I'd like us to build a large floor-mounted six-axis arm that carries a plastic-pellet extruder and prints big open frames for festive street lighting. The buyers are town works departments and municipal lighting utilities. They want to print from recycled polypropylene and use the same arm as a lifter out of season. They buy by tender, so every figure we promise gets checked at acceptance. Plan on 300 a year.

It has to carry 150 kg at the tool flange, printing head included, and reach 3.5 m to the wrist centre. The base must turn a full circle. Base, shoulder and elbow should do at least 80°/s, the wrist joints 100°/s. The head should lay at least 7 kg/h, with melt at 230 °C and up to 200 bar, and put the bead within 2 mm of where it belongs. The tool face is ISO 9409-1-160-11-M12, because they own tools for it. The base stands on a 1.2 × 0.8 m plinth with M24 anchors, and the whole machine may weigh 3 t at most. Supply is 400 V. The halls get hosed down, so seal the arm itself to IP67. If the power fails it must stay put and still know its position, and a fitter must be able to free one joint at a time. The drive cabinet is a separate job.

Aim for €60,000 to build, without the cabinet. We have a normal machine builder's shop: paint, electronics assembly, machining, gear cutting, welding, sheet metal and plastics printing. Around us are heat treaters, moulders, forges, die casters, extruders, iron and aluminium foundries, spring makers and the usual catalogue suppliers.

# The design

## What 150 kg at 3.5 m does to the joints

Links of 1,075 mm and 2,012 mm, with the shoulder 410 mm ahead of the base axis and the forearm 165 mm above the elbow, put the wrist centre at 410 + 1,075 × sin 85° + √(2,012² + 165²) = 3,499.7 mm, as the lower arm leans 85° at most. The flange lies 250 mm further out.

With the forearm level, the payload alone loads the elbow with 150 × 9.81 × 2.262 = 3.3 kNm. With forearm and wrist I estimate 6.9 kNm. At full reach the shoulder sees about 15 kNm. These two loads settle the layout.

## Four choices

| Choice | Option | At the brief's limits | Result |
|---|---|---|---|
| Shoulder | Drive alone | 15 kNm held continuously | Needs a reducer 1.7 times the 9 kNm size; loses on price |
| | Counterweight 0.8 m behind | 8,400 / (9.81 × 0.8) = 1,070 kg | About 3.45 t in all; too heavy |
| | Spring balancer | Gives 8.4 kNm at 85° lean | Chosen |
| Base end stop | Fixed block | Pin, block and dampers take (45 + 28 + 30) / 346 rad = 17° | No full circle |
| | Tipping lever | Leans 21° either way | Chosen |
| Roll and bend gearing | Two more bought reducers | Less play, another costly unit on each axis | Loses on price |
| | Own spur trains | Both axes share the motor pinion and first two stages | Chosen |
| Forearm | Aluminium, same section | Sags 2.2 × 170 / 70 = 5.3 mm | Loses |
| | Ductile iron | 1,472 N at 2.26 m on a 166/146 mm tube, taken as uniform: about 2.2 mm | Chosen |

## The balancer

Two nested springs push a piston, whose rod pulls on a clevis 155 mm from the shoulder axis. Their rates are about 148 and 65 N/mm. They start 97 mm compressed, at 21 kN. After 159 mm of stroke they pull with 55 kN on a 153 mm lever, which is 8.4 kNm.

The help fades towards upright. At 40° lean it is only 3.6 kNm, so with a level forearm the shoulder holds 6.9 + 8.1 × sin 40° − 3.6 = 8.5 kNm. That, not full reach, is its worst place.

Started at 61 mm, the same coils would leave the shoulder 9.4 kNm at 45° lean, 0.4 more than its drive holds continuously. So the springs are 36 mm longer when free. They take no more room, as coils and working lengths stay the same. But hard in the end stop, where the outer spring bears 38.6 kN, its bar sees 1.24 × 8 × 38,600 × 198 / (π × 32³) = 740 MPa instead of 640.

## Torque, axis by axis

| Axis | Needs | Continuous / peak, kNm | Speed |
|---|---|---|---|
| Swing | 2.1 kNm per rad/s² for the payload alone | 4.7 / 11.6 | 100°/s |
| Shoulder | 8.5 kNm | 9.0 / 22.5 | 90°/s |
| Elbow | 6.9 kNm | 7.0 / 17.5 | 90°/s |
| Roll | 150 kg, 0.25 m off axis: 0.37 kNm plus the tilt housing | 1.10 / 2.96 | 170°/s |
| Bend | 0.37 kNm plus the tilt housing | 1.33 / 3.59 | 120°/s |
| Turn | 150 kg, 0.2 m off axis: 0.29 kNm | 0.58 / 1.44 | 190°/s |

Swing, shoulder, elbow and turn use bought cycloidal reducers with their own main bearings. The elbow's motor runs at 15 × 235 = 3,525 rpm, just under its 3,600 limit.

The shoulder reducer alone locates the lower arm. A spherical roller bearing carries the other ear, and its inner ring floats 3 mm each way, so the two sides can't fight each other.

The forearm's spindle runs in two taper roller bearings about 480 mm apart. They answer the 6.9 kNm with a couple of 6.9 / 0.48 = 14 kN, to which the weight itself adds on the front one. At the bend drive's peak the last wheel takes 3,590 / 0.153 = 23.5 kN on teeth 40 mm wide. So those gears are case-hardened and their flanks ground.

## From pellet to bead

A 25 mm screw turns at 120 rpm with a 2 mm metering channel. Drag flow is about 3.1 cm³/s, or 3.1 × 0.74 × 3.6 = 8.3 kg/h before back pressure.

At 200 bar the screw pushes back with 20 × π × 12.5² = 9.8 kN, which a roller thrust bearing takes. Just behind the nozzle, where its thread runs out, the barrel sees 20 × (27.5² + 15²) / (27.5² − 15²) = 37 MPa. Pellets slide down one straight 45° port. Water cools the feed block, so the site needs a supply.

## Materials and processes at 300 a year

| Pieces | Material | Process and what it asks |
|---|---|---|
| Base, frame, lower arm; elbow, wrist and tilt housings | Ductile iron | Sand cast in printed core packages, which form the closed rooms; then milled (the tilt housing's ends are turned) and drilled, so seats need machining stock |
| Forearm neck and extension | Ductile iron | Sand cast on split patterns with cores; joined by turned or milled registers |
| Gear and cable covers | Aluminium A356 | Sand cast; a gear cover's joint face, groove, slot and seats are cut in one set-up |
| Gears and pinion shafts | 16MnCr5 | Turned, hobbed, case-hardened, ground; the bend wheel starts as a forging |
| Spindle, axle, shafts, tool disc | 42CrMo4 | Turned |
| Balancer housing and cap | Ductile iron | Sand cast, turned |
| Balancer springs | Spring steel | Coiled, ends ground, shot-peened, preset |
| Stop block and lever | S355 | Plasma-cut and drilled; the block's foot and slot are milled |
| Lids, brackets, carrier | Mostly S235 | Cut from plate, some bent or welded |
| Guard tube, cable dish | Acetal | Turned; routed |
| Barrel, nozzle, feed block | 42CrMo4, brass, aluminium | Turned; milled |
| Feed chute | ASA | Printed on its flange |
| Hose rack tube | Stainless 304 | Bent |

Motors, reducers, bearings, seals, gear motor, screw, heaters and pellet receiver are bought.

## Cables that survive a full circle

The harness rises through a 102 mm bore in the base axis. The arm's trunk first lies in most of a turn inside the base and has 1,480 mm between its grips, so ±180° twists it 180 / 1.48 = 122° per metre, and it bears 285°. The shorter trunk to the first two motors twists 196° of its 240°. The bend and turn motors' cables continue through the hollow forearm.

Extruder cables and water hoses come up the same bore, then run outside in a 78 mm chain of ball-jointed links. The pellet hose rides on the same holders.

A bulkhead with rubber transits parts the sealed electrical box from the drum, which drains. One board reads the six resolvers and keeps the turn counts on a battery. Another passes on the cabinet's release to all six brakes and, for service, lifts a single brake while its own button and an enabling button are both held.

Each arm comes with a 24 V, 2 Ah battery on a plug of its own, which stays on its charger near the arm. It isn't in the model yet. In a power failure, with the main switch off, it takes the place of the cabinet's plug in the power socket. It feeds only the buttons, never the common release. A brake draws 24 / 48 = 0.5 A, so the charge lasts 2 / 0.5 = 4 hours.

## Building and servicing

1. Anchor the base, fit the swing reducer, then the frame.
2. Hang the lower arm on its support shaft. Insert the shoulder reducer from the motor side, where all its screws are driven.
3. Hang the balancer. A jacking screw in its rear cap moves the eye to the clevis, and later takes the springs' pull off the clevis for service. They stay compressed behind the cap, so it comes off only under a press.
4. Add the elbow, the forearm extension and the wrist; elbow and wrist are built on the bench. Each gear train is meshed in a nest and lowered in as one.
5. Lay the harness, close the covers, fill with oil and calibrate. Then fit the hose rack's tube and rail, and the extruder with its cables. The lid over the boards goes on last.

## Check against the brief

| Target | Verdict |
|---|---|
| 150 kg | Not shown yet: at its worst, near 40° lean, the shoulder holds 8.5 of its 9.0 kNm, which leaves room for arm weights 6% above the estimate. The elbow holds 6.9 of its 7.0, room for only 3%. The first castings must be weighed; if they are over, it needs a bigger reducer |
| 3.5 m reach | Met to the nearest millimetre: 3,499.7 mm |
| Full circle | Met by the bare arm, ±180°. Missed while printing: the pellet hose must come off for the whole travel. It needs a guide round the base with slack for ±180°; its length and the suction through it are to be worked out. The model that follows doesn't have this guide yet, which holds up its release |
| 80 and 100°/s | Met on motor speed: lowest values 90 and 120°/s. To be tested at full load: lifting a level forearm at 80°/s takes 6.9 × 1.4 = 9.7 kW, more than the elbow motor's rated 7.5, before gear losses. Its torque curve and the shoulder motor's must cover such lifts, or the motors must grow |
| 7 kg/h | To be tested; 8.3 before back pressure, which may take 1.3. Its share with recycled polypropylene is to be worked out; the metering zone may have to grow |
| 230 °C, 200 bar | To be tested; 37 MPa in the barrel behind the nozzle, more at the thermocouple holes, which end 3.5 mm from the bore and still need their own sum |
| Bead within 2 mm | To be tested. Gear play in roll and bend can take 1.0 and 0.8 mm at the nozzle, and sag must be compensated. An arcminute in the swing reducer adds 1.1, so roll and bend need tighter meshes or encoders on the joints |
| Tool face | Met: eleven M12 on 160 mm. For lifting, their own tools replace the extruder |
| Plinth, M24 anchors | Met in size: 1,038 × 720 mm over the sockets, before cable plugs. The anchors' hold, 83 mm from the plinth's edges, is to be worked out |
| 3 t | Met by estimate: 2,560 kg |
| 400 V | Met: all drive motors are for 400 V; the 230 V heaters need a neutral |
| Arm to IP67 | To be tested; the orders for motors and large sockets must still ask for it |
| Holds and remembers on power loss | To be tested; a brake on every joint's motor, battery-backed counts. The shoulder's brake must hold 8,500 / 225 = 38 Nm, the elbow's 29, and the battery's life is to be worked out |
| One joint freed at a time | Met with the power on: a button for each brake. On the cabinet's 24 V alone the buttons would be dead in a power failure, when someone may be pinned, so the plug-in battery must be added to the model to feed them then. Any joint but the swing can drop when freed, so props or a hand hoist must hold its load first, in a rescue too, as an electric crane is dead then. The shoulder can also rise: at 85° lean, with no payload and the forearm upright, the springs' 8.4 kNm beat the weights' 8.1 − 1.6 = 6.5. So the lower arm must be strapped to the base as well |
| €60,000 | Not costed yet, which must be done before release. Balancer, spur trains and cast iron serve it |

These weak spots stay open:

- Roll at −300° with bend at −130° pulls the hose chain tight, so the controller must keep out of that corner.
- With the extruder fitted, the bend stops short of its ±130°, at −128° and 122° at best. The controller must stop it short of contact.
- The elbow's continuous margin is 0.1 kNm, which the full payload uses up once its centre lies 0.1 / 1.47 = 0.07 m beyond the flange. If the buyers need more, which we have yet to ask, its reducer must grow.
- The 0.75 mm² feeds to the roll and bend motors bear an estimated 5.9 A in their bundle, against 6.3 A at rated torque. Their drives must hold the continuous current to 5.9 A, which cuts the roll from 1.17 kNm to 1.17 × 5.9 / 6.3 = 1.10, and the bend from 1.42 to 1.33.
- The inverter limits the screw's torque, but not the rotor's momentum if a piece of metal jams it. The magnet for the site's pellet bin isn't in the model yet, and stops only steel, so the drive needs a torque limiter too.
- The balancer's outer bar sees up to 740 MPa, so the first pair of springs gets an endurance test over the whole stroke. Its life at a range of 450 MPa must be calculated first.
- The wrist and tilt housings depend on chills for sound metal, so the first castings get sectioned.

design.py (build123d, millimetres) builds the pieces and their assembly, and ends with product, the parts list, where each made piece names the folder of its shop programs. Its other words: bodies: what moves as one, the first standing still; joins: how the copies of a body hold; joints: a tree, each at 0 in the pose drawn; stops: copies that meet at the end of a range; loops: pins that close a linkage; couples: gears, screws, belts and cables; followers: pushed along until they touch; springs: their two ends; cables: drawn only; order: each copy with the way it comes from, and how far; show: about six seconds of the product at work; stands: false if it is held, hung or bolted down; mounted: what a wall, door or bench holds; pushed: stays until it is moved on; yearly: how many are made in a year; spec: the ratings, loads, sizes and flows of such a product; turn: leaves its place by turning; drives: what moves each axis; tools: tool points with their payload; unit: two parts of one bought reducer or screw; harnesses: wires and cables with their ends, holds and runs, cut to length. Part 1 of 6:

FILE: design.py
"""Six-axis arm, 150 kg at 3.5 m, with a spring balancer, a hose package and a pellet extruder."""
import math
from collections import namedtuple
from functools import cache
from types import SimpleNamespace as Sizes

from build123d import *


# ---------------------------------------------------------------- axes
SHOULDER_X, SHOULDER_Z = 410, 780
ARM_LENGTH, ELBOW_RISE, FOREARM_LENGTH, FLANGE_X = 1075, 165, 2012, 250
POSE = {"swing": -90, "shoulder": -59, "elbow": 48, "roll": 0, "bend": 11, "turn": 0}  # from upright, forearm level
TRAVEL = {"swing": (-180, 180), "shoulder": (-65, 85), "elbow": (-180, 70), "roll": (-300, 300), "bend": (-130, 130), "turn": (-360, 360)}

# ---------------------------------------------------------------- fits and threads
PLAY, GRIP, HEAVY_GRIP, LEAD_IN = 0.03, 0.02, 0.045, 1  # on the radius: off a pilot or running shaft, onto a pressed one
SHRINK = 1.002  # a chilled shaft in a warmed hub
STRIP_PLAY = 0.05  # on the radius, round a guide strip
GASKET_SHEET, GASKET = 1.2, 1  # as cut, and squeezed
PITCH = {3: 0.5, 4: 0.7, 5: 0.8, 6: 1, 8: 1.25, 10: 1.5, 12: 1.75, 16: 2, 20: 2.5, 24: 3, 30: 2, 105: 2}
CLEARANCE = {3: 3.4, 4: 4.5, 5: 5.5, 6: 6.6, 8: 9, 10: 11, 12: 13.5, 16: 17.5, 24: 25}
SPOT_FACE = {5: 11, 6: 12, 8: 15, 10: 17.5, 12: 21, 16: 28}

# ---------------------------------------------------------------- castings; a corner is (u, v) or (u, v, radius)
BASE = Sizes(
    top=245, half=360, foot=55, relief=6, floor=30, deck=46, drum=305, wall=42, bore=200, pilot=240, pad=38,
    anchor_circle=400, anchor_angle=52.5, rear=-644, box_half=190, box_top=215, box_wall=18,
    lid_x=-505, lid=(250, 340), hatch=(200, 290), port=(280, 130), port_z=105, ledge=115, fin_angle=-37, fin_reach=440, bulkhead=(-300, -280), drain=150, earth=(130, 122),
    water=((-262, 85), (-262, 125)))  # the cooling water comes in ahead of the bulkhead, into the drum, which drains
FRAME = Sizes(
    bottom=400, floor=460, pad=466, outer=-315, inner=-255, boss=-365, ring=(100, 150), ring_radius=297, land=(244, 92), lug=(65, 115), lug_top=58,
    bowl=[(400, 45, 372, 312), (450, 60, 412, 342), (550, 48, 538, 425), (690, -10, 712, 520), (960, -60, 960, 700)],  # z, middle, half axes
    cheek=[(-140, 380), (548, 380), (548, 935, 112), (120, 765, 400), (-340, 742, 60), (-480, 700, 25), (-480, 618, 25), (-160, 470, 60)],
    trough=[(-255, 1200), (-255, 486, 80), (10, 486, 90), (100, 600), (100, 1200)],
    well=[(295, 448, 20), (400, 448, 60), (500, 545, 30), (500, 640, 20), (295, 640, 20)],
    web=[(100, 380), (720, 380), (720, 640), (410, 790), (116, 790)],
    lift_x=125, lift_z=426, lift_y=-345, bore=58, shaft=35, stop_circle=346, motor_angle=118, pips=((-73, 740), (-5, 740)), pointer=(452, 420))
# z, near face's y, its back and front x, the crease's x and y, far face's y and its back x
ARM_ROWS = [(-50, -244, -92, 88, 196, -28, 22, -135), (30, -245, -105, 120, 212, -28, 22, -135), (130, -247, -110, 165, 219, -28, 22, -135), (300, -258, -110, 168, 228, -34, 15, -135),
            (480, -284, -105, 122, 197, -78, -30, -135), (660, -307, -100, 88, 173, -150, -104, -142), (760, -315, -97, 77, 171, -196, -155, -150),
            (860, -320, -95, 73, 174, -222, -184, -162), (960, -322, -95, 76, 177, -236, -200, -171), (1075, -322, -95, 86, 178, -240, -205, -175)]
LOWER = Sizes(
    wall=25, hub_face=30, hub_seat=-5, hub_pad=(154, -13), hub_radius=205, top_face=-200, top_seat=-235, top_radius=178, recess=153, rim=-243,
    ear=(-247, -190), ear_radius=112, arch=42, pilot=55, boss_y=-332, boss_x=(-70, 60), boss_z=(530, 855), panel=(55, -269, 380),
    panel_corners=[(-55, -97, 22), (65, -97, 22), (30, 92, 30), (-90, 92, 22)])
ELBOW = Sizes(
    mouth=385, case=-142, face=-135, motor=70, pad=118, room=60, drain=106, plugs=(90, 180), pips=((110, 22), (225, 6)),
    tube=[(0, -150), (108, -150), (104, 240, 200), (114, 320, 40), (114, 384, 5), (108, 384), (108, 385), (0, 385)],
    drum=[(0, -135), (202, -135), (202, -98, 8), (188, -80, 20), (166, -10, 60), (134, 60, 8), (134, 67), (118, 67), (118, 70), (0, 70)],
    chin=[(0, 0), (372, 0), (372, -112, 30), (70, -305), (0, -305)], chin_pocket=[(30, -30), (344, -30), (344, -97, 10), (62, -277), (30, -277)], web=-34)
NECK = Sizes(
    start=388, end=735, flat=82, bore=68, web=416, lid_x=465, lid=(135, 62), window=(86, 38), cap_x=607, cap=(52, 56),
    skin=[(96, 389), (101, 396, 4), (93, 590, 300), (88, 640, 100), (87, 707, 2)])
FLANGE = Sizes(radius=112, circle=99, thick=28, screws=20, screw=10, pilot=76, spigot=5)
EXTENSION = Sizes(end=1612, wall=10, plate=(104, 44), plate_x=970, throat=56, root=(800, 88), tip=(1590, 78), corner=22, bell=[(112, 768, 4), (105, 776, 6), (104, 815, 40), (80, 862)])
WRIST_CASE = Sizes(fork=108, boss=89, boss_radius=86, cheek=160, cheek_radius=98, rim=20, nose=112, wall=9, lip=3, sunk=10, bore=68, cover=190, cap=20, motor_pad=80)
TILT_CASE = Sizes(rear=-66, side=85, body=146, room=114, flange=(152, 180), radius=105, boss=64, bore=30)

# ---------------------------------------------------------------- spur trains of axes 4 and 5; levels count outward from the motor's seat
TRAIN = Sizes(
    floor=20, joint=49, seat=79, ceiling=90, deck=98, top=110, rim=24, small=124, waist=160, screw_inset=10,
    stages=[(1.25, 17, 72), (2, 17, 68)], module=3, pinion=17, span=91.5, beyond_motor=20,
    first=(31, 51), second=(64, 88), last=(22, 62), end_play=0.3, boss=28, dowel=(8, 24))
COVER_CORD = Sizes(d=2, inset=19, wide=2.5, deep=1.6)  # the gear covers seat metal to metal, and a cord in a groove seals them
COVER_WASHER = Sizes(bore=8.4, outside=16, thick=1.6)
# Flanks are ground. A mesh has BACKLASH modules of play, LEAST_BACKLASH mm at least, so its centres may stray 0.085: 4.4 arcmin on axis 4, 3.6 on axis 5.
# At the drives' peaks the last stage bears 23.4 kN: 680 MPa at the roots and 1460 MPa on the flanks.
PRESSURE_ANGLE, BACKLASH, LEAST_BACKLASH = 25, 0.04, 0.08
ROLL = Sizes(teeth=84, radius=158, crown=[(100, 84, 81)], angle=180, dowel_angle=64)
BEND = Sizes(teeth=102, radius=192, crown=[(60, 102, 200), (168, 52, 55)], angle=-POSE["bend"], dowel_angle=0,
             ledge=[(-400, 230), (0, 224), (-160, 101, 150), (-230, 95)], ribs=[(-306, 97, 120), (-214, 109, 90), (-138, 126, 120)],
             haunch=6)  # above the last wheel, the cover's wall leans inward by so much to back the ledge
SWING_GEARS = Sizes(module=2.5, pinion=21, wheel=108, level=(368, 392))

# ---------------------------------------------------------------- balancer, along x from its pivot
BALANCER = Sizes(
    pivot=(-240, 682), y=-95, crank=155, crank_angle=189, radius=138, bore=120, bore_end=-95, room=122, rear=-300, seat=295, nose=338, dome=-410, trunnion=155,
    piston=-268, piston_thick=24, strip=(15, 1.5), steps=(8, 20), rod=25, thread=30, shank=150, eye=54, eye_wide=48, clevis=(28, 48), pin=20, pin_head=25, jack=24,
    # wire, outside diameter, active coils, free length; 21 to 56 kN together. The hot-coiled bar sees 740 MPa at most, and a range of 450 over the whole travel
    springs={"outer": (32, 230, 9, 660), "inner": (22, 160, 13.5, 644)})

# ---------------------------------------------------------------- bought units
MAIN_MOTOR = Sizes(square=180, circle=100, screw=10, flange=20, pilot=55, body=170, stack=195, tail=76, length=300, shaft=19, nose=22, socket=12.5, core=50, plugs=(104, 50))
SWING_MOTOR = Sizes(**{**vars(MAIN_MOTOR), "stack": 165, "length": 270})
SHOULDER_MOTOR = Sizes(**{**vars(MAIN_MOTOR), "stack": 255, "length": 360})
WRIST_MOTOR = Sizes(square=130, circle=72.5, screw=8, flange=13, pilot=30, body=124, stack=138, tail=50, length=218, shaft=14, nose=28, socket=9, core=36, plugs=(72, 28))
TURN_MOTOR = Sizes(square=100, circle=57.5, screw=8, flange=11, pilot=30, body=96, stack=110, tail=42, length=180, shaft=11, nose=12, socket=6, core=27, plugs=(30, 28))
SWING_REDUCER = Sizes(flange=318, thick=30, circle=302, body=298, bore=250, output_circle=224, o_ring=206, case_ring=260, flutes=24, drain=13)
# levels count from the output face toward the motor
SHOULDER_REDUCER = Sizes(output=195, bore=186, step=212, body=230, flange=280, circle=260, levels=(25, 45, 120, 145), wall=16, back=160, lid=205, lid_circle=194, screws=24, o_rings=(66, 170), case_ring=170)
ELBOW_REDUCER = Sizes(output=160, bore=146, step=172, body=167, flange=198, circle=185, levels=(31, 37, 65, 120), wall=16, case_ring=171)
TURN_REDUCER = Sizes(output=72, bore=66, step=84, body=82, flange=105, circle=95, levels=(3, 15, 35, 90), wall=24, case_ring=86)  # its back wall keeps the motor's screws out of the oil
BEARINGS = {"first": (15, 35, 11), "second": (20, 47, 14), "bend": (100, 140, 25), "roll front": (130, 180, 32), "roll rear": (110, 150, 25),
            "support": (60, 110, 34), "eye": (40, 80, 28), "thrust": (30, 52, 16)}  # bore, outside, width
SEALS = {"bend": (100, 120, 10), "roll front": (150, 180, 13), "roll rear": (90, 110, 12), "shoulder": (390, 408, 8), "rod": (50, 60, 7)}
MOTOR_PILOT, CORD, SHANK = 8, 3, 30  # length of a motor's pilot, its O-ring's cord, a pinion's shank
PLUG = Sizes(thread=16, pitch=1.5, length=12, head=10.5, high=3, passage=8)  # DIN 908 M16 x 1.5
JACK_PLUG = Sizes(thread=BALANCER.jack, pitch=1.5, length=14, head=14.5, high=4)
DAMPER, SMALL_DAMPER = Sizes(radius=20, thick=15, stud=10), Sizes(radius=15, thick=10, stud=10)
BUSH = Sizes(bore=25, outer=30, length=40, shoulder=27)  # graphite-plugged bronze, at the balancer's pivots and round its rod
TRANSIT = Sizes(radius=35, length=30)

# ---------------------------------------------------------------- end stops; a damper touches OVERRUN degrees past the range
OVERRUN = 1
SHOULDER_STOP = Sizes(inner=236, outer=280, half=30, angle=214, y=(-40, 80), level=60, lug=(40, 110))  # a horn on the arm's hub, two lugs on the frame's ring
ELBOW_STOP = Sizes(inner=208, outer=248, half=24, angle=35, top=-198, level=-182, rib=(-228, -163))  # a lug on the housing, a rib on the arm
BEND_STOP = 136  # from the axis, along each flank of the wrist housing's nose

# ---------------------------------------------------------------- shafts, bushes and plates
SWING_PILOT, SPIGOT = 198, 5
SWING_FACE = FRAME.bottom - 4
SPINDLE = Sizes(bore=32, front=336, rear=-116, end=-252, gear=50, hub=(68, 86), thread=105, nut=18, waist=56, pilot=38, circle=53, key=(28, 16, 56))
SHAFTS = Sizes(first=10, second=15, key=(6, 6, 16))  # seat radii; key DIN 6885: wide, high, long
HUB = Sizes(circle=41, dowel=(12, 32), dowel_grip=0.025, collar=56, thick=8, bore=25, dish=50, web=29, top=51, cap=10, shim=0.5, hollow=[(139, 62), (136, 32, 6), (61, 32, 6), (59, 51)])
GUARD = Sizes(bore=51, flange=70, thick=8, bottom=235, circle=64, play=0.3, o_rings=(285, 440))
SUPPORT = Sizes(float=3, head=((47, 4), (38, 6)), plug=22)
PIVOT = Sizes(sunk=12, bush=20, play=0.3, head=29, shaft=66)  # levels from the floor of the socket in the trunnion
# The frame's pin tips a lever over onto one of two dampers, so that axis 1 has its whole turn. Lever and horns bear the drive's peak, 34 kN,
# at 200 and 140 MPa; in a crash at speed they bend, and are replaced.
STOP = Sizes(back=-371, front=-321, half=120, shoulder=286, horn=(84, 360), saddle=276, slot=(70, 31, 10.5), pin=22.5, pin_end=370, pin_seat=460, screws=200, dowel=(16, 40), dowel_y=60)
STOP_LEVER = Sizes(pivot=260, half=14, reach=122, thick=30, lean=21, damper=95, bore=12.25, pin=(12, 50))
PANEL = Sizes(size=(330, 180), screws=(304, 154), thick=4, power=(-60, -34), tool=(62, -34), signal=(85, 45))
POWER_SOCKET = Sizes(size=(140, 43), cut=(108, 35), screws=(130, 32), back=20)  # size 24 B
TOOL_SOCKET = Sizes(size=(93, 43), cut=(60, 35), screws=(83, 32), back=20)  # size 10 B, so that the two cabinet cables can't be swapped
SIGNAL_SOCKET = Sizes(size=(32, 32), cut=20, screws=(24, 24), back=14)
TRAY = Sizes(size=(184, 280), screws=(140, 256), thick=2, standoff=10)
BATTERY = Sizes(size=(72, 36), high=66, ears=110, y=92)  # two upright D cells, IEC R20
TOOL_DISC = Sizes(radius=100, face=215, circle=80, bore=50, deep=10, pilot=20, screws=36, well=44, web=11, dowel=(12, 24))  # ISO 9409-1-160-11-M12
POST = Sizes(reach=(385, 440), z=(180, 390), thick=8)
DISH = Sizes(thick=20, pocket=11, circle=186, back=-98, tongue=(150, 150), sleeve=14)
MOTOR_FLANGE_THICK = 25


# ---------------------------------------------------------------- boards; a plug has its pin 1's place, its turn and its nets
def resolver_nets(*axes):
    """Three pairs for each resolver, then the drain of their own screens, and the braid round them all."""
    return [net for n in axes for net in (f"EXCITE{1 + (n > 3)}", "GND", f"SIN{n}P", f"SIN{n}N", f"COS{n}P", f"COS{n}N", "GND", "SCREEN")]


BOARDS = {
    "Measurement board": Sizes(size=(160, 100), y=-66, plugs={
        "J1": ((-70, -8), 270, ["+24V", "GND", "A", "B"]), "J2": ((-58, 42), 0, ["BATTERY", "GND"]),
        "J3": ((66, 5), 90, resolver_nets(1, 2, 3)), "J4": ((66, -38), 90, resolver_nets(4, 5, 6))}),
    "Brake board": Sizes(size=(160, 70), y=26, plugs={
        "J1": ((-70, -4), 90, ["+24VB", "RELEASE", "0VB", "0VB"]), "J2": ((66, -8), 90, [f"BRAKE{n}" for n in range(1, 7)] + 6 * ["0VB"])})}
BOARD_THICK, BOARD_INSET, BRAKE_OHMS = 1.6, 5, 48
BUTTONS = Sizes(first=-33, pitch=18, enable=-63, y=19.5, tip=8, thread=12, proud=6)  # on the brake board; each switch is worked through the lid
BUTTONS.x = [BUTTONS.first + k * BUTTONS.pitch for k in range(6)] + [BUTTONS.enable]
BUTTON_GUARD = Sizes(size=(176, 40), thick=10, well=20, screws=162)  # the buttons lie 4 mm under its top

# ---------------------------------------------------------------- hose package
RACK = Sizes(posts_x=(70, 250), posts_y=45, post=12, high=100, thick=10, tube=20, tube_wall=2, leg_y=290, leg_x=(60, 430), tube_end=-240, bend=80,
             clamps_x=(110, 300), rail_y=150, rail_thick=12, holders_x=(208, 430, 652), hanger=(290, 130))
TUBE_CLAMP = Sizes(size=(85, 30), high=70, screws=60, gap=1)
SHELF = Sizes(x=345, y=-118, thick=4, wide=52, foot=14, top=126, reach=-45, screws=(26, 30), level=48, clamp_y=-75)
HOLDER = Sizes(bore=39, mouth=49, radius=57, wide=50, centre=62, foot=(116, 50, 12), seat=8, screws=94, boss=66)
BRACKET = Sizes(thick=8, reach=245, offset=-15, tongue=46, windows=((-6, 60), (-9, 135)), window=24, tie_holes=52)
# The chain ends beside the clamp ring, on a bent bracket on an ear of the tilt housing's flange
EAR = Sizes(thick=18, reach=168, z=(-8, 22), screws=(125, 153), level=8)
END_BRACKET = Sizes(thick=8, corner=-16, lean=20, top=36, tongue=(110, -4), y=(222, 322), seat=148, holder=78, yaw=-23)
FRAME_BRACKET = Sizes(x=(-160, 115), z=612, high=96, thick=10, holder=-95)
CLAMPS = {"Arm clamp": 30, "Frame clamp": 28, "Motor clamp": 22, "Branch clamp": 18, "Turn clamp": 4.5, "Tool cable clamp": 20.5, "Conduit clip": 30.7, "Hose clip": 35}  # bore
TRANSITS = {"Trunk transit": (42, 0, 85), "Tool cable transit": (17.5, -95, 75)}  # bore, y and z in the base's bulkhead
GROMMET = Sizes(level=71, thick=14, apart=12)  # grips the turn motor's leads in the tilt housing
TURN_LEADS = Sizes(clamp=-112, coupler=-215, z=(20, -20))  # on the wrist housing, from the wrist centre
CLAMP_CENTRE = 32

# ---------------------------------------------------------------- extruder, from the wrist centre
TOOL_PLATE = Sizes(thick=20, half=108, top=145, washer=92, washer_thick=16, collar=114, collar_x=224, collar_thick=20, pin=12.5)
EXTRUDER = Sizes(x=368, flange=60, circle=50, top=-22, hub=39, hub_end=-125, barrel=27.5, bore=12.5, end=-665, taper=6, tip=-711, port=-185,
                 feet=(184, (62, 126)), heaters=(-400, -523, -646), heater=(43, 84), nozzle_thread=34,
                 spigot=(40, 3), pilot=26.5, seat=-95, web=35, collar=10, flights_end=-155, barrel_circle=20, dowel=(6, 16), probe=28)  # the spigot is that of a 120 mm B5 flange
SCREW_ROOT = Sizes(feed=8.5, metering=10.5, run_out=3)  # the channel is 4 deep under the port and 2 before the nozzle
SCREW_SHANK = Sizes(radius=12.5, end=78, fillet=1.5, key=(8, 7, 80), key_level=32, keyseat=4)  # 25 g6 with a DIN 6885 A key
# The gear motor's hollow shaft, 25 H7 with a DIN 6885 keyway, ends behind the spigot's floor, which backs the thrust bearing and lets the key pass
HOLLOW_SHAFT = Sizes(radius=20, mouth=-14, keyway=3.3, opening=16.5)
THRUST_WASHER = Sizes(bore=26, outside=44, thick=1.5, play=0.3)  # ISO 6525; the screw's collar rests on it when there is no melt pressure
THRUST_FACE = EXTRUDER.top - EXTRUDER.spigot[1]  # the greased thrust bearing lies against the gear motor's spigot: 9.8 kN at 200 bar, for 70,000 hours
THRUST_FLOOR = THRUST_FACE - BEARINGS["thrust"][2] - EXTRUDER.collar - THRUST_WASHER.play - THRUST_WASHER.thick
GEAR_MOTOR = Sizes(box=(288, 432, 72, 5, 160), radius=95, core=82, fins=(192, 405), top=548, eye=305, fin_count=40, terminals=(415, 485, 20, 100, 230, 380))
FEED = Sizes(back=380, face=408, z=(-248, -128), half=32, flange=14, duct=20, head=(28, 26), mouth=(500, -62), lean=10, bore=17, hose=22, screws=(52, 100))
PORT = Sizes(size=(30, 24), slope=45)  # one straight slide through chute, feed block and barrel, down into the flights
WATER = Sizes(x=401, z=(-223, -160), y=-17.5, thread=6, plug=8, step=50)  # drillings in the feed block: 1.5 l/min take 170 W off the throat and keep it under 40 C
DECK = Sizes(bar=8, low=70, end=685, thick=15, x=(480, 690), ring_y=-200, ring=105, hole=82)
RECEIVER = Sizes(x=540, column=55, top=332, screws=42, plate=104, plate_thick=10, circle=36, glass=(362, 428), lid=584, inlet=548, bail=[(66, -44), (77, 0), (65.5, 11)])
BOX = Sizes(x=(447, 732), z=(115, 400), deep=110, bar=40, bar_thick=10)
DUCT = Sizes(x=(520, 680), z=(20, 100), deep=50, thick=3)


# ================================================================ places
def on(way, x=0, y=0, z=0):
    """A place whose own z points the given way."""
    z_dir, x_dir = {"+Z": ((0, 0, 1), (1, 0, 0)), "-Z": ((0, 0, -1), (1, 0, 0)), "+Y": ((0, 1, 0), (1, 0, 0)),
                    "-Y": ((0, -1, 0), (1, 0, 0)), "+X": ((1, 0, 0), (0, 1, 0)), "-X": ((-1, 0, 0), (0, -1, 0))}[way]
    return Plane((x, y, z), x_dir, z_dir).location


def polar(radius, angle):
    return radius * math.cos(math.radians(angle)), radius * math.sin(math.radians(angle))


def heading(a, b):
    return math.degrees(math.atan2(b[1] - a[1], b[0] - a[0]))


def up(z):
    return Pos(0, 0, z)


def spun(angle):
    return Rot(0, 0, angle)


def ring(place, radius, angles, start=0):
    """Places on a circle: at the given angles, or so many evenly spaced."""
    angles = [360 * k / angles for k in range(angles)] if isinstance(angles, int) else angles
    return [place * Pos(*polar(radius, start + a)) for a in angles]


def grid(place, wide, high):
    """The corners of a rectangle, or a pair if one side is nought."""
    return [place * Pos(u, v) for u in sorted({-wide / 2, wide / 2}) for v in sorted({-high / 2, high / 2})]


def under(places, depth):
    return [place * up(-depth) for place in places]


def within(home, places):
    """Places on a link, as a piece that lies at home on that link has them."""
    return [home.inverse() * place for place in places]


def facing(place, other):
    """The place, spun until its x points at the other."""
    return place * spun(heading((0, 0), point(place.inverse() * other)))


def point(place, x=0, y=0, z=0):
    return list((place * Pos(x, y, z)).position)


def way(place, x=0, y=0, z=0):
    return list((place * Pos(x, y, z)).position - place.position)


HERE, FLIP = Location(), Rot(180, 0, 0)
ARM = Pos(SHOULDER_X, 0, SHOULDER_Z) * Rot(0, POSE["shoulder"], 0)
FORE = ARM * up(ARM_LENGTH) * Rot(0, POSE["elbow"], 0) * up(ELBOW_RISE)
WRIST = FORE * Pos(FOREARM_LENGTH, 0, 0)
TILT = WRIST * Rot(0, POSE["bend"], 0)
ROLL.place, BEND.place = on("-X", ELBOW.case), on("-Y", 0, -WRIST_CASE.fork)

CRANK = polar(BALANCER.crank, BALANCER.crank_angle)
CLEVIS = point(ARM, CRANK[0], BALANCER.y, CRANK[1])
BALANCER.length = math.dist(BALANCER.pivot, CLEVIS[::2])
BALANCER.shortest = math.dist(BALANCER.pivot, (SHOULDER_X, SHOULDER_Z)) - BALANCER.crank
BALANCER.longest = math.dist(BALANCER.pivot, point(ARM * Rot(0, TRAVEL["shoulder"][1] - POSE["shoulder"], 0), CRANK[0], 0, CRANK[1])[::2])
BALANCER.drawn_out = BALANCER.length - BALANCER.shortest
CYLINDER = Pos(BALANCER.pivot[0], BALANCER.y, BALANCER.pivot[1]) * Rot(0, -heading(BALANCER.pivot, CLEVIS[::2]), 0)


def meshing(wheel_at, wheel_teeth, wheel_angle, pinion_at, pinion_teeth):
    """The angle at which a pinion's teeth lie in the gaps of its wheel."""
    line = heading(wheel_at, pinion_at)
    return (line + 180 + 180 / pinion_teeth + (line - wheel_angle) * wheel_teeth / pinion_teeth) % (360 / pinion_teeth)


def lay_train(train):
    """Centres and angles of the second shaft, the first shaft and the motor, from the centre distances."""
    (m1, p1, w1), (m2, p2, w2) = TRAIN.stages
    first, second = m1 * (p1 + w1) / 2, m2 * (p2 + w2) / 2
    along = (TRAIN.span ** 2 + second ** 2 - first ** 2) / (2 * TRAIN.span)
    train.second = (-TRAIN.module * (train.teeth + TRAIN.pinion) / 2, 0)
    train.first = (train.second[0] - along, -math.sqrt(second ** 2 - along ** 2))
    train.motor = (train.second[0] - TRAIN.span, 0)
    train.apart = -train.motor[0] - TRAIN.beyond_motor
    train.second_angle = meshing((0, 0), train.teeth, train.angle, train.second, TRAIN.pinion)
    train.first_angle = meshing(train.second, w2, train.second_angle, train.first, p2)
    train.motor_angle = meshing(train.first, w1, train.first_angle, train.motor, p1)


lay_train(ROLL)
lay_train(BEND)
SWING_GEARS.at = polar(SWING_GEARS.module * (SWING_GEARS.pinion + SWING_GEARS.wheel) / 2, FRAME.motor_angle)


# ================================================================ sketches and features
ADD, CUT, KEEP = Mode.ADD, Mode.SUBTRACT, Mode.INTERSECT


def outline(corners):
    """A flat face from its corners, rounded where a corner has a radius."""
    spots, bends = [Vector(*c[:2]) for c in corners], []
    for k, corner in enumerate(corners):
        here = spots[k]
        if len(corner) < 3:
            bends.append([here])
            continue
        back, ahead = (spots[k - 1] - here).normalized(), (spots[(k + 1) % len(spots)] - here).normalized()
        half = math.acos(back.dot(ahead)) / 2
        leg, rise = corner[2] / math.tan(half), corner[2] / math.sin(half) - corner[2]
        bends.append([here + back * leg, here + (back + ahead).normalized() * rise, here + ahead * leg])
    edges = []
    for bend, following in zip(bends, bends[1:] + bends[:1]):
        if len(bend) == 3:
            edges.append(Edge.make_three_point_arc(*bend))
        if (following[0] - bend[-1]).length > 1e-6:
            edges.append(Edge.make_line(bend[-1], following[0]))
    return Face(Wire(edges))


def oblong(wide, high, radius=0, at=(0, 0)):
    rounding = (radius,) if radius else ()
    return outline([(at[0] + u * wide / 2, at[1] + v * high / 2, *rounding) for u, v in ((-1, -1), (1, -1), (1, 1), (-1, 1))])


def mirrored(corners):
    """A face that is symmetric about x, from the corners of its upper half."""
    return outline([(x, -y, *rest) for x, y, *rest in corners] + corners[::-1])


def disc(radius, at=(0, 0)):
    return Face(Wire.make_circle(radius, Plane(origin=(*at, 0))))


def regular(sides, half_flats, radius=0):
    rounding = (radius,) if radius else ()
    return outline([(*polar(half_flats / math.cos(math.pi / sides), (k + 0.5) * 360 / sides), *rounding) for k in range(sides)])


def waist_arcs(big, small, apart, inset, waist=TRAIN.waist):
    """Start, middle and end of the two hollow arcs that join a circle at the origin to one behind it."""
    big, small, waist = big - inset, small - inset, waist + inset
    x = ((big + waist) ** 2 - (small + waist) ** 2 + apart ** 2) / (2 * apart)
    rear, flanks = Vector(-apart, 0), []
    for side in (1, -1):
        centre = Vector(-x, side * math.sqrt((big + waist) ** 2 - x * x))
        a, b = centre.normalized() * big, rear + (centre - rear).normalized() * small
        flanks.append((a, centre + ((a + b) / 2 - centre).normalized() * waist, b))
    return flanks


def pear(big, small, apart, inset=0, waist=TRAIN.waist):
    """The outline of a gear case."""
    top, bottom = waist_arcs(big, small, apart, inset, waist)
    arcs = [(bottom[0], (big - inset, 0), top[0]), top, (top[2], (inset - apart - small, 0), bottom[2]), bottom[::-1]]
    return Face(Wire([Edge.make_three_point_arc(*arc) for arc in arcs]))


def thinning(module):
    """What comes off a tooth: half of its mesh's backlash."""
    return max(BACKLASH * module, LEAST_BACKLASH) / 2


@cache
def toothed(module, teeth, over=0):
    """An involute gear with a tooth on +x."""
    pitch = module * teeth / 2
    base, root, tip = pitch * math.cos(math.radians(PRESSURE_ANGLE)), pitch - 1.25 * module, pitch + module + over

    def half(radius):
        roll = lambda r: math.tan(math.acos(min(base / r, 1))) - math.acos(min(base / r, 1))
        return math.degrees((math.pi / 2 - thinning(module) / module) / teeth + roll(pitch) - roll(radius))

    start = max(base, root)
    radii = [start, (3 * start + pitch) / 4, pitch, (pitch + tip) / 2, tip]
    edges = []
    for k in range(teeth):
        middle, step = 360 * k / teeth, 360 / teeth
        for side in (-1, 1):
            flank = [polar(r, middle + side * half(r)) for r in radii]
            edges += [Edge.make_three_point_arc(*flank[:3]), Edge.make_three_point_arc(*flank[2:])]
            if root < base:
                edges.append(Edge.make_line(polar(root, middle + side * half(root)), flank[0]))
        edges.append(Edge.make_three_point_arc(*(polar(tip, middle + s * half(tip)) for s in (-1, 0, 1))))
        edges.append(Edge.make_three_point_arc(*(polar(root, a) for a in (middle + half(root), middle + step / 2, middle + step - half(root)))))
    return Face(Wire.combine(edges)[0])


def slab(face, a, b, place=HERE, mode=ADD, edge=0):
    """Extrudes a face from level a to level b of a place, with both rims rounded if asked."""
    solid = Solid.extrude(up(a) * face, (0, 0, b - a))
    if edge:
        solid = solid.fillet(edge, [e for e in solid.edges() if abs(e.center().Z - (a + b) / 2) > abs(b - a) / 4])
    add(place * solid, mode=mode)


def across(face, y0, y1, mode=ADD, edge=0):
    """Extrudes a side view (x, z) from y0 to y1."""
    slab(face, -y1, -y0, on("-Y"), mode, edge)


def turned(profile, place=HERE, mode=ADD):
    """Revolves a profile (radius, level) about the z of a place."""
    add(place * Solid.revolve(Plane.XZ * outline(profile), 360, Axis.Z), mode=mode)


def barrel(radius, a, b, place=HERE, mode=ADD):
    slab(disc(radius), a, b, place, mode)


def lofted(sections, place=HERE, mode=ADD, ruled=True):
    """Lofts through (level, face) pairs."""
    add(place * Solid.make_loft([(up(z) * face).outer_wire() for z, face in sections], ruled), mode=mode)


def sleeve(inner, outer, a, b, edge=0):
    """The profile of a plain ring, or of one with chamfered edges."""
    if not edge:
        return [(inner, a), (outer, a), (outer, b), (inner, b)]
    bore = [(inner + edge, b), (inner, b - edge), (inner, a + edge), (inner + edge, a)] if inner else [(0, b), (0, a)]
    return [(outer - edge, a), (outer, a + edge), (outer, b - edge), (outer - edge, b), *bore]


def eased(rows, count):
    """Rows at even steps on curves through the given ones, which never overshoot them."""
    rates = [[(v - u) / (b[0] - a[0]) for u, v in zip(a, b)] for a, b in zip(rows, rows[1:])]
    slopes = [rates[0], *([2 * p * q / (p + q) if p * q > 0 else 0 for p, q in zip(a, b)] for a, b in zip(rates, rates[1:])), rates[-1]]
    result = []
    for i in range(count):
        z = rows[0][0] + (rows[-1][0] - rows[0][0]) * i / (count - 1)
        k = max(j for j in range(len(rows) - 1) if rows[j][0] <= z)
        h = rows[k + 1][0] - rows[k][0]
        t = (z - rows[k][0]) / h
        result.append([(1 + 2 * t) * (1 - t) ** 2 * a + t * (1 - t) ** 2 * h * p + t * t * (3 - 2 * t) * b + t * t * (t - 1) * h * q
                       for a, b, p, q in zip(rows[k], rows[k + 1], slopes[k], slopes[k + 1])])
    return result


# ================================================================ where the pieces lie on their links
LINKS = {"base": spun(-POSE["swing"]), "frame": HERE, "lower arm": ARM, "elbow": FORE, "forearm": FORE, "tilt": TILT, "tool": TILT, "balancer": CYLINDER}
FLOOR = LINKS["base"]
AT_WRIST = Pos(FOREARM_LENGTH, 0, 0)
BEND_ON_FOREARM = AT_WRIST * BEND.place
SHOULDER_CASE, SHOULDER_OUT = on("+Y", SHOULDER_X, LOWER.hub_face, SHOULDER_Z), on("+Y", 0, LOWER.hub_face)
ELBOW_CASE, ELBOW_OUT = on("+Y", 0, LOWER.top_face, -ELBOW_RISE), on("+Y", 0, LOWER.top_face, ARM_LENGTH)
TURN_CASE, DISC_AT = on("-X", TOOL_DISC.face), on("+X", TOOL_DISC.face)
MOTOR_FLANGE_AT = SHOULDER_CASE * up(SHOULDER_REDUCER.levels[3])
MOTORS = {  # sizes, body, and the flange face with the socket on its +x
    "Swing": (SWING_MOTOR, "frame", on("-Z", *SWING_GEARS.at, FRAME.pad) * spun(-FRAME.motor_angle)),
    "Shoulder": (SHOULDER_MOTOR, "frame", MOTOR_FLANGE_AT * up(MOTOR_FLANGE_THICK) * FLIP * spun(180)),
    "Elbow": (MAIN_MOTOR, "elbow", on("-Y", 0, ELBOW.motor, -ELBOW_RISE)),
    "Roll": (WRIST_MOTOR, "elbow", ROLL.place * Pos(*ROLL.motor) * spun(180)),
    "Bend": (WRIST_MOTOR, "forearm", BEND_ON_FOREARM * Pos(*BEND.motor) * spun(180)),
    "Turn": (TURN_MOTOR, "tilt", on("+X", TOOL_DISC.face - TURN_REDUCER.levels[3]))}
PANEL_AT = on("-X", BASE.rear - GASKET, 0, BASE.port_z)
LID_AT, TRAY_AT = Pos(BASE.lid_x, 0, BASE.box_top + 4 + GASKET), Pos(BASE.lid_x, 0, BASE.ledge)
BOARD_AT = {name: TRAY_AT * Pos(0, board.y, TRAY.standoff) for name, board in BOARDS.items()}
BUTTON_ROW = LID_AT * Pos(0, BOARDS["Brake board"].y + BUTTONS.y, PANEL.thick)
BUTTONS_AT, BUTTON_GUARD.x = [BUTTON_ROW * Pos(x, 0) for x in BUTTONS.x], (min(BUTTONS.x) + max(BUTTONS.x)) / 2
TRANSIT_AT = {name: on("+X", sum(BASE.bulkhead) / 2, y, z) for name, (_, y, z) in TRANSITS.items()}
GROMMET_AT = on("+Y", 0, GROMMET.level)
POST_AT = spun(BASE.fin_angle) * on("-Y")
STOP_PIN_AT, STOP_DOWEL_AT = Pos(FRAME.stop_circle, 0, STOP.pin_seat), Pos(-FRAME.stop_circle, STOP.dowel_y, BASE.top)
LEVER_PIVOT = on("+X", -FRAME.stop_circle, 0, STOP_LEVER.pivot)
LEVER_ENDS = [LEVER_PIVOT * spun(90 - side * STOP_LEVER.lean) for side in (1, -1)]  # the lever lies along x
STOP_SEATS = [end * on(side, STOP_LEVER.damper) * up(-STOP_LEVER.half - DAMPER.thick) for end, side in zip(LEVER_ENDS, ("+Y", "-Y"))]
SUPPORT_AT = on("-Y", SHOULDER_X, FRAME.boss, SHOULDER_Z)
CAP_AT = on("-X", BALANCER.rear)
PIVOTS = [on(side) * up(BALANCER.trunnion - PIVOT.sunk) for side in ("-Y", "+Y")]
CLEVIS_PIN_AT = on("-Y", CRANK[0], BALANCER.y + BALANCER.clevis[1] - 2, CRANK[1])
CLEVIS_MIDDLE, CLEVIS_SEAT = BALANCER.clevis[1] - 2, BALANCER.clevis[1] - BALANCER.clevis[0] - 1  # levels on the pin: the eye's middle, the spacer's seat
JACK_AT = CAP_AT * up(BALANCER.rear - BALANCER.dome)
EYE_AT = on("-Y", BALANCER.length)
PISTON_AT = on("+X", BALANCER.piston + BALANCER.drawn_out)
ROD_LENGTH = round(BALANCER.shortest - BALANCER.shank - BALANCER.piston, 2)
DISH_AT = on("-Y", 0, LOWER.hub_seat)
NECK_LID_AT, NECK_CAP_AT = on("-Y", NECK.lid_x, -NECK.flat), on("-Y", NECK.cap_x, -NECK.flat)
CABLE_COVER_AT = AT_WRIST * on("+Y")
STUB_AT, SHIM_AT = on("+Y", 0, WRIST_CASE.fork), on("+Y", 0, TILT_CASE.side)
BRACKETS = [on("-Y", sum(LOWER.boss_x) / 2, LOWER.boss_y, z) * spun(turn) for z, turn in zip(LOWER.boss_z, (180, 0))]
FRAME_BRACKET_AT = on("-Y", 0, FRAME.outer, FRAME_BRACKET.z)
END_CORNER = Pos(TILT_CASE.flange[1] + END_BRACKET.thick, 0, END_BRACKET.corner)
END_SEAT = END_CORNER * Rot(0, -END_BRACKET.lean, 0)
END_BRACKET.angle = 90 - END_BRACKET.lean
END_BRACKET.setback = 2 * END_BRACKET.thick * math.tan(math.radians(END_BRACKET.angle / 2))
RACK_AT = up(ELBOW.pad + RACK.high)
RACK_TOP = ELBOW.pad + RACK.high + RACK.thick
RAIL_AT = Pos(0, RACK.rail_y, RACK_TOP + TUBE_CLAMP.high + RACK.high)
TUBE_CLAMPS = [*(Pos(x, RACK.leg_y, RACK_TOP) * spun(90) for x in RACK.clamps_x), on("-Z", RACK.leg_x[1], RACK.rail_y, RACK_TOP + TUBE_CLAMP.high)]
PLATE_AT, BARREL_AT = on("+X", FLANGE_X), Pos(EXTRUDER.x, 0, 0)
COLLAR_AT = on("+X", TOOL_PLATE.collar_x)
NEAR_BAR_AT, FAR_BAR_AT = on("-Y", 0, -TOOL_PLATE.half), on("-Y", 0, TOOL_PLATE.half + DECK.bar)
FAR_Y = TOOL_PLATE.half + DECK.bar
BOX_BARS = [on("-Y", x, FAR_Y + BOX.bar_thick) for x in (BOX.x[0] + BOX.bar / 2, BOX.x[1] - BOX.bar / 2)]
RECEIVER_AT = Pos(RECEIVER.x, 0, 0)
INLET_AT = spun(35) * on("-X", 0, -25, RECEIVER.inlet)
DECK_TOP = TOOL_PLATE.top + DECK.thick
FEED_HOSE_AT = Pos(FEED.mouth[0], 0, FEED.mouth[1]) * Rot(0, FEED.lean, 0)
PORT_AT = Pos(FEED.face, 0, EXTRUDER.port) * Rot(0, 90 - PORT.slope, 0)
PORT.end = (EXTRUDER.x - FEED.face) / math.cos(math.radians(PORT.slope))  # on the barrel's axis
FEED_HOSE, PROBE_LENGTH = (-15, 244), 36
WATER_AT, WATER_PLUG_AT = [on("+Y", WATER.x, FEED.half, z) for z in WATER.z], Pos(WATER.x, WATER.y, FEED.z[1])
PROBE_AT, BARREL_DOWEL_AT = on("+X", EXTRUDER.barrel, 0, EXTRUDER.probe), BARREL_AT * Pos(0, EXTRUDER.barrel_circle, EXTRUDER.seat)
HEATER_BOX_AT = spun(-25) * on("+X", z=EXTRUDER.heater[1] - 26)
KNOCKER_AT, SENSOR_AT = on("-Y", RECEIVER.x - 12, -RECEIVER.column / 2, 292), on("+X", RECEIVER.x + RECEIVER.column / 2, 0, 296)
HOLDERS = {  # feet, with the conduit along x
    "frame": [FRAME_BRACKET_AT * Pos(FRAME_BRACKET.holder, 0, FRAME_BRACKET.thick)],
    "lower arm": [place * Pos(BRACKET.offset, BRACKET.reach, BRACKET.thick) * spun(turn) for place, turn in zip(BRACKETS, (-90, 90))],
    "elbow": [RAIL_AT * Pos(x, 0, RACK.rail_thick) for x in RACK.holders_x],
    "tilt": [END_SEAT * Pos(-END_BRACKET.holder, sum(END_BRACKET.y) / 2) * spun(END_BRACKET.yaw) * FLIP]}


def clip_on(holder, lean):
    return holder * up(HOLDER.centre) * Rot(lean, 0, 0) * up(HOLDER.boss)


CLAMP_FEET = {  # body and foot, with the bundle along x
    "Arm clamp": [("frame", Pos(270, -75, FRAME.floor - 1)), ("lower arm", on("+Y", 62, LOWER.ear[1] - 1, 50) * spun(-110)),
                  ("lower arm", on("-Y", -48, LOWER.top_seat, ARM_LENGTH - 60) * spun(70)), ("elbow", Pos(SHELF.x, SHELF.clamp_y, SHELF.top) * spun(30))],
    "Frame clamp": [("frame", Pos(52, 165, FRAME.floor - 1) * spun(90))],
    "Motor clamp": [("elbow", on("+Y", SHELF.x, ELBOW.tube[4][0] - 2, 0) * spun(90)), ("elbow", RACK_AT * on("-Z", *RACK.hanger) * spun(180))],
    "Branch clamp": [("elbow", ROLL.place * Pos(-120, 48, TRAIN.top - 1) * spun(-75))],
    "Turn clamp": [("forearm", AT_WRIST * on("+Y", TURN_LEADS.clamp, WRIST_CASE.fork + TRAIN.floor - 1, z)) for z in TURN_LEADS.z],
    "Tool cable clamp": [("frame", Pos(BALANCER.pivot[0] - 3, sum(FRAME.lug) / 2, BALANCER.pivot[1] + FRAME.lug_top - 2) * spun(200)), ("base", Pos(-165, -85, BASE.floor) * spun(25))],
    "Conduit clip": [("tool", on("+Y", 322, FAR_Y, 63) * spun(76))],
    "Hose clip": [("frame", clip_on(HOLDERS["frame"][0], 30)), *(("lower arm", clip_on(h, -30)) for h in HOLDERS["lower arm"]),
                  *(("elbow", clip_on(h, 0)) for h in HOLDERS["elbow"])]}
COVER_PLUGS, ELBOW_PLUGS = [(-245, 20), (-163, 72)], ring(on("+Y", 0, ELBOW.motor, -ELBOW_RISE), ELBOW.drain, ELBOW.plugs)
PLUGS = [("frame", Pos(110, -115, FRAME.floor - 1)), *(("frame", place) for place in ring(MOTOR_FLANGE_AT * up(MOTOR_FLANGE_THICK), 135, (90, 270))),
         *(("elbow", place) for place in ELBOW_PLUGS),
         *((body, home * Pos(*at, TRAIN.top - PLUG.high)) for body, home in (("elbow", ROLL.place), ("forearm", BEND_ON_FOREARM)) for at in COVER_PLUGS),
         # reducer 1 drains through its flange; reducer 6 is filled with the tool disc up, and drained with it down
         ("base", on("+X", SWING_REDUCER.flange - PLUG.high, 0, BASE.top + SWING_REDUCER.drain)), ("tool", DISC_AT * up(SPIGOT))]
HORN_AT, ELBOW_LUG_AT = on("-Y") * spun(SHOULDER_STOP.angle), on("-Y", 0, 0, -ELBOW_RISE) * spun(ELBOW_STOP.angle)


def flanks(home, stop):
    """The dampers' seats on the two sides of a stop lug."""
    return [home * on(side, (stop.inner + stop.outer) / 2, 0, -stop.level) * up(stop.half) for side in ("-Y", "+Y")]


def overrun(axis, stop):
    """For each end of an axis: the side of the stop lug that touches, and the lug's angle on the link before."""
    return [(side, stop.angle - end + side * OVERRUN) for side, end in zip((1, -1), TRAVEL[axis])]


DAMPERS = {
    "Damper": [*(("base", seat) for seat in STOP_SEATS), *(("lower arm", place) for place in flanks(HORN_AT, SHOULDER_STOP))],
    "Small damper": [*(("elbow", place) for place in flanks(ELBOW_LUG_AT, ELBOW_STOP)),
                     *(("forearm", AT_WRIST * side * on("-Y") * spun(TRAVEL["bend"][1]) * on("-Y", BEND_STOP, WRIST_CASE.nose)) for side in (HERE, FLIP))]}

# Homing, to better than half a motor turn: a setting pin goes through both links of axes 2 and 3 at zero, and the other axes have pairs of
# drilled marks, which meet at zero (those of axis 1 at the zero post's angle)
SETTING_PIN = Sizes(d=8, shoulder=93, elbow=228)
MARKS = {
    "post": [POST_AT * Pos(POST.reach[1] - 8, POST.z[1] - 10, POST.thick)], "frame": [on("+X", FRAME.pointer[0], 0, FRAME.pointer[1])],
    "elbow_housing": [Pos(ELBOW.mouth - 10, 0, ELBOW.tube[4][0])], "neck": [Pos(NECK.start + 14, 0, NECK.skin[1][0])],
    "wrist_housing": [AT_WRIST * on("+X", WRIST_CASE.cheek_radius, WRIST_CASE.fork + 12)],
    "tilt_housing": [on("+Y", TILT_CASE.flange[0] + 6, TILT_CASE.radius), Pos(TILT_CASE.flange[1] - 6, 0, TILT_CASE.radius)], "tool_disc": [Pos(TOOL_DISC.face + 5, 0, TOOL_DISC.radius)]}
DOWELS = [("forearm", on("+X", NECK.start, 0, 64)), ("forearm", on("+X", NECK.end, 0, FLANGE.circle)), ("forearm", on("+X", EXTENSION.end, 0, FLANGE.circle)),
          ("tool", on("+X", TOOL_DISC.face, 0, 56))]  # in the joint faces
DOWEL, TOOL_DOWEL_AT = (10, 24), on("+X", FLANGE_X, 0, TOOL_DISC.circle)
DOWEL_PLAY, SLOT_RUN = 0.03, 0.5  # a dowel's sliding fit in the piece that goes over it, and its free way to each end of a slot
WHEEL_DOWELS = ring(on("-Y", 0, -TILT_CASE.side), HUB.circle, 3)  # without the screws' friction, they carry the bend drive's peak at 260 MPa of shear


def feet(name, *which):
    return [CLAMP_FEET[name][k][1] for k in which]


# ================================================================ holes and screws
Hole = namedtuple("Hole", "place d depth flat thread pitch thread_depth reamed", defaults=(False, 0, 0, 0, False))
Slot = namedtuple("Slot", "place face depth")


def plain(places, d, depth, flat=False, reamed=False):
    return [Hole(place, d, depth, flat, reamed=reamed) for place in places]


def sunk(places, d, high):
    """Counterbores or spot faces whose floors lie at the places."""
    return plain(under(places, -high), d, high, flat=True)


def tapped(places, size, engaged, through=False, pitch=0):
    pitch = pitch or PITCH[size]
    thread = math.ceil(engaged + (2 if through else 1.5) * pitch)
    return [Hole(place, size - pitch, math.ceil(thread + 2 * pitch), False, size, pitch, thread) for place in places]


def plug_holes(which, wall):
    places = [PLUGS[k][1] for k in which]
    return sunk(places, 24, PLUG.high) + tapped(places, PLUG.thread, wall, True, PLUG.pitch)


def plug_passage(k, depth):
    """A plug's holes, and a drilling from them to the oil room."""
    return plug_holes([k], PLUG.length) + plain([PLUGS[k][1]], PLUG.passage, depth)


def clamp_holes(places, wall=0):
    return sunk(places, 22, 2.5) + tapped(places, 8, wall or 8, bool(wall))


def damper_holes(name, *which, wall=0):
    return tapped([DAMPERS[name][k][1] for k in which], 8, wall or DAMPER.stud, bool(wall))


def marks(name):
    return plain(MARKS[name], 5, 2)


def setting_hole(place, depth):
    return plain([place], SETTING_PIN.d, depth, reamed=True)


def dowel_hole(k, side, play=0):
    return plain([DOWELS[k][1] * (FLIP if side > 0 else HERE)], DOWEL[0] + play, DOWEL[1] / 2 + 3, reamed=True)


def dowel_holes(places, size, side=HERE):
    d, length = size
    return plain([place * side for place in places], d, length / 2 + 3, reamed=True)


def dowel_slot(home, place, locator, size):
    """The slot over a dowel, in a piece that lies at home; it points at the piece's first dowel or pilot."""
    d, length = size
    wide = d + DOWEL_PLAY
    return Slot(home.inverse() * facing(place, locator), oblong(wide + 2 * SLOT_RUN, wide, wide / 2), length / 2 + 3)


class Screws(namedtuple("Screws", "body size length grip seats standard", defaults=("ISO4762",))):
    """Like screws on one body: seats are under the heads, grip is what they clamp."""

    def clear(self, sink=0, past=0):
        """Clearance holes, counterbored by sink; past skips the pieces that lie on top."""
        return (sunk(self.seats, SPOT_FACE[self.size], sink) if sink else []) + plain(under(self.seats, past), CLEARANCE[self.size], self.grip - past + 0.5)

    def tap(self, wall=0):
        """Tapped holes: blind, or through a wall."""
        return tapped(under(self.seats, self.grip), self.size, wall or self.length - self.grip, bool(wall))


def rim_screws(place, big, apart, big_angles, small_angles):
    inset = TRAIN.screw_inset
    return [place * Pos(x, 0) * spun(angle) * Pos(radius - inset, 0) for x, radius, angles in ((0, big, big_angles), (-apart, TRAIN.small, small_angles)) for angle in angles]


def waist_screws(place, train):
    seats, edges = (waist_arcs(train.radius, TRAIN.small, train.apart, inset) for inset in (TRAIN.screw_inset, 0))
    return [place * Pos(seat[1]) * spun(heading(tuple(seat[1]), tuple(edge[1]))) for seat, edge in zip(seats, edges)]


for train, home in ((ROLL, ROLL.place), (BEND, BEND_ON_FOREARM)):
    train.dowels = [place * Pos(-2, 0) for place in rim_screws(home * up(TRAIN.joint), train.radius, train.apart, [train.dowel_angle], [158])]
COVER_SEAT = TRAIN.seat + COVER_WASHER.thick
PILLARS = (44, 164, 284)


def clusters(place):
    """Eleven screws on each of the three pillars of a reducer's output."""
    rows = [(137, 6, 11.2), (112, 4, 13.5), (88, 1, 0)]
    return [seat for middle in PILLARS for radius, count, step in rows for seat in ring(place, radius, [step * (k - (count - 1) / 2) for k in range(count)], middle)]


def border(place, wide, high):
    """Ten places round a rectangle."""
    return grid(place, wide, high) + (grid(place, wide / 3, high) + grid(place, wide, 0) if wide > high else grid(place, wide, high / 3) + grid(place, 0, high))


def board_screws(name):
    return grid(BOARD_AT[name] * up(BOARD_THICK), *(v - 2 * BOARD_INSET for v in BOARDS[name].size))


SWING_CASE_TOP = BASE.top + SWING_REDUCER.thick
PANEL_FACE = PANEL_AT * up(PANEL.thick)
COUPLINGS_AT = [on("-Y", x, -BASE.box_half, z) for x, z in BASE.water]
# Socket heads from M8 up are class 12.9, tightened by torque; those of the aluminium gear covers are class 8.8, at 17 kN: 125 MPa under their washers.
# Pivot, clevis, stop pin and wheel screws and the piston rod's threads go in with locking compound; the screws of the sockets and the button guard,
# the wrist's dampers, the water plug, the balancer's cap, the neck's lids and the forearm's flanges with sealant.
SCREWS = {
    "Swing case screw": Screws("base", 12, 50, SWING_REDUCER.thick, ring(up(SWING_CASE_TOP), SWING_REDUCER.circle, SWING_REDUCER.flutes, 7.5)),
    "Stop block screw": Screws("base", 16, 70, STOP.shoulder - BASE.top, grid(Pos(-FRAME.stop_circle, 0, STOP.shoulder), 0, STOP.screws)),
    "Post screw": Screws("base", 8, 20, POST.thick, grid(POST_AT * Pos(sum(POST.reach) / 2, 207, POST.thick), 0, 26)),
    "Panel screw": Screws("base", 6, 12, PANEL.thick + GASKET, border(PANEL_FACE, *PANEL.screws)),
    "Power socket screw": Screws("base", 4, 8, 4, [s for at, size in ((PANEL.power, POWER_SOCKET), (PANEL.tool, TOOL_SOCKET)) for s in grid(PANEL_FACE * Pos(*at, 4), *size.screws)]),
    "Signal socket screw": Screws("base", 3, 8, 4, grid(PANEL_FACE * Pos(*PANEL.signal, 4), *SIGNAL_SOCKET.screws)),
    "Earth screw": Screws("base", 6, 12, 1, [Pos(BASE.lid_x, side * BASE.earth[0], BASE.earth[1]) for side in (1, -1)]),
    "Tray screw": Screws("base", 5, 12, TRAY.thick, grid(TRAY_AT * up(TRAY.thick), *TRAY.screws)),
    "Board screw": Screws("base", 3, 8, BOARD_THICK, [seat for name in BOARDS for seat in board_screws(name)]),
    "Battery screw": Screws("base", 4, 8, 3, grid(TRAY_AT * Pos(0, BATTERY.y, TRAY.thick + 3), BATTERY.ears - 12, 0)),
    "Lid screw": Screws("base", 6, 16, PANEL.thick + GASKET, border(LID_AT * up(PANEL.thick), BASE.lid[0] - 24, BASE.lid[1] - 24)),
    "Button guard screw": Screws("base", 5, 16, BUTTON_GUARD.thick, grid(BUTTON_ROW * Pos(BUTTON_GUARD.x, 0, BUTTON_GUARD.thick), BUTTON_GUARD.screws, 0), "ISO7380"),
    "Swing output screw": Screws("frame", 16, 80, 50, ring(up(SWING_FACE + 50), SWING_REDUCER.output_circle, (75, 85, 143, 171, *range(180, 376, 15)))),
    "Guard screw": Screws("frame", 5, 20, GUARD.thick, ring(up(FRAME.pad + GUARD.thick), GUARD.circle, 3, 60)),
    "Stop pin screw": Screws("frame", 10, 25, 10, [STOP_PIN_AT * up(10)]),
    "Shaft plug screw": Screws("frame", 5, 8, 0, [SUPPORT_AT * Pos(0, SUPPORT.plug, SUPPORT.head[1][1])], "ISO7380"),
    "Shoulder case screw": Screws("frame", 12, 50, 25, ring(MOTOR_FLANGE_AT, SHOULDER_REDUCER.circle, SHOULDER_REDUCER.screws, 4)),
    "Motor flange screw": Screws("frame", 10, 45, MOTOR_FLANGE_THICK, ring(MOTOR_FLANGE_AT * up(MOTOR_FLANGE_THICK), SHOULDER_REDUCER.lid_circle, 8, 22.5)),
    "Frame bracket screw": Screws("frame", 10, 25, FRAME_BRACKET.thick, grid(FRAME_BRACKET_AT * Pos(45, 0, FRAME_BRACKET.thick), 90, 0)),
    "Balancer cap screw": Screws("balancer", 8, 30, 15, ring(CAP_AT * up(15), BALANCER.bore + 12, 8, 22.5)),
    "Pivot screw": Screws("balancer", 16, 70, 48, under(PIVOTS, -48)),
    "Shoulder output screw": Screws("lower arm", 16, 140, 112, clusters(SHOULDER_OUT * up(112))),  # through the reducer, from the motor's side
    "Dish screw": Screws("lower arm", 8, 35, DISH.thick, ring(DISH_AT * up(DISH.thick), DISH.circle, (-105, -65, -25)), "ISO7380"),
    "Clevis screw": Screws("lower arm", 16, 70, CLEVIS_MIDDLE + 1, [CLEVIS_PIN_AT * up(CLEVIS_MIDDLE)]),
    "Elbow output screw": Screws("lower arm", 16, 60, LOWER.top_face - LOWER.top_seat, clusters(on("-Y", 0, LOWER.top_seat, ARM_LENGTH))),
    "Arm bracket screw": Screws("lower arm", 10, 25, BRACKET.thick, [s for place in BRACKETS for s in grid(place * up(BRACKET.thick), LOWER.boss_x[1] - LOWER.boss_x[0], 0)]),
    "Elbow case screw": Screws("elbow", 12, 50, 28, ring(on("-Y", 0, ELBOW.face - 28, -ELBOW_RISE), ELBOW_REDUCER.circle, 24, 7.5)),
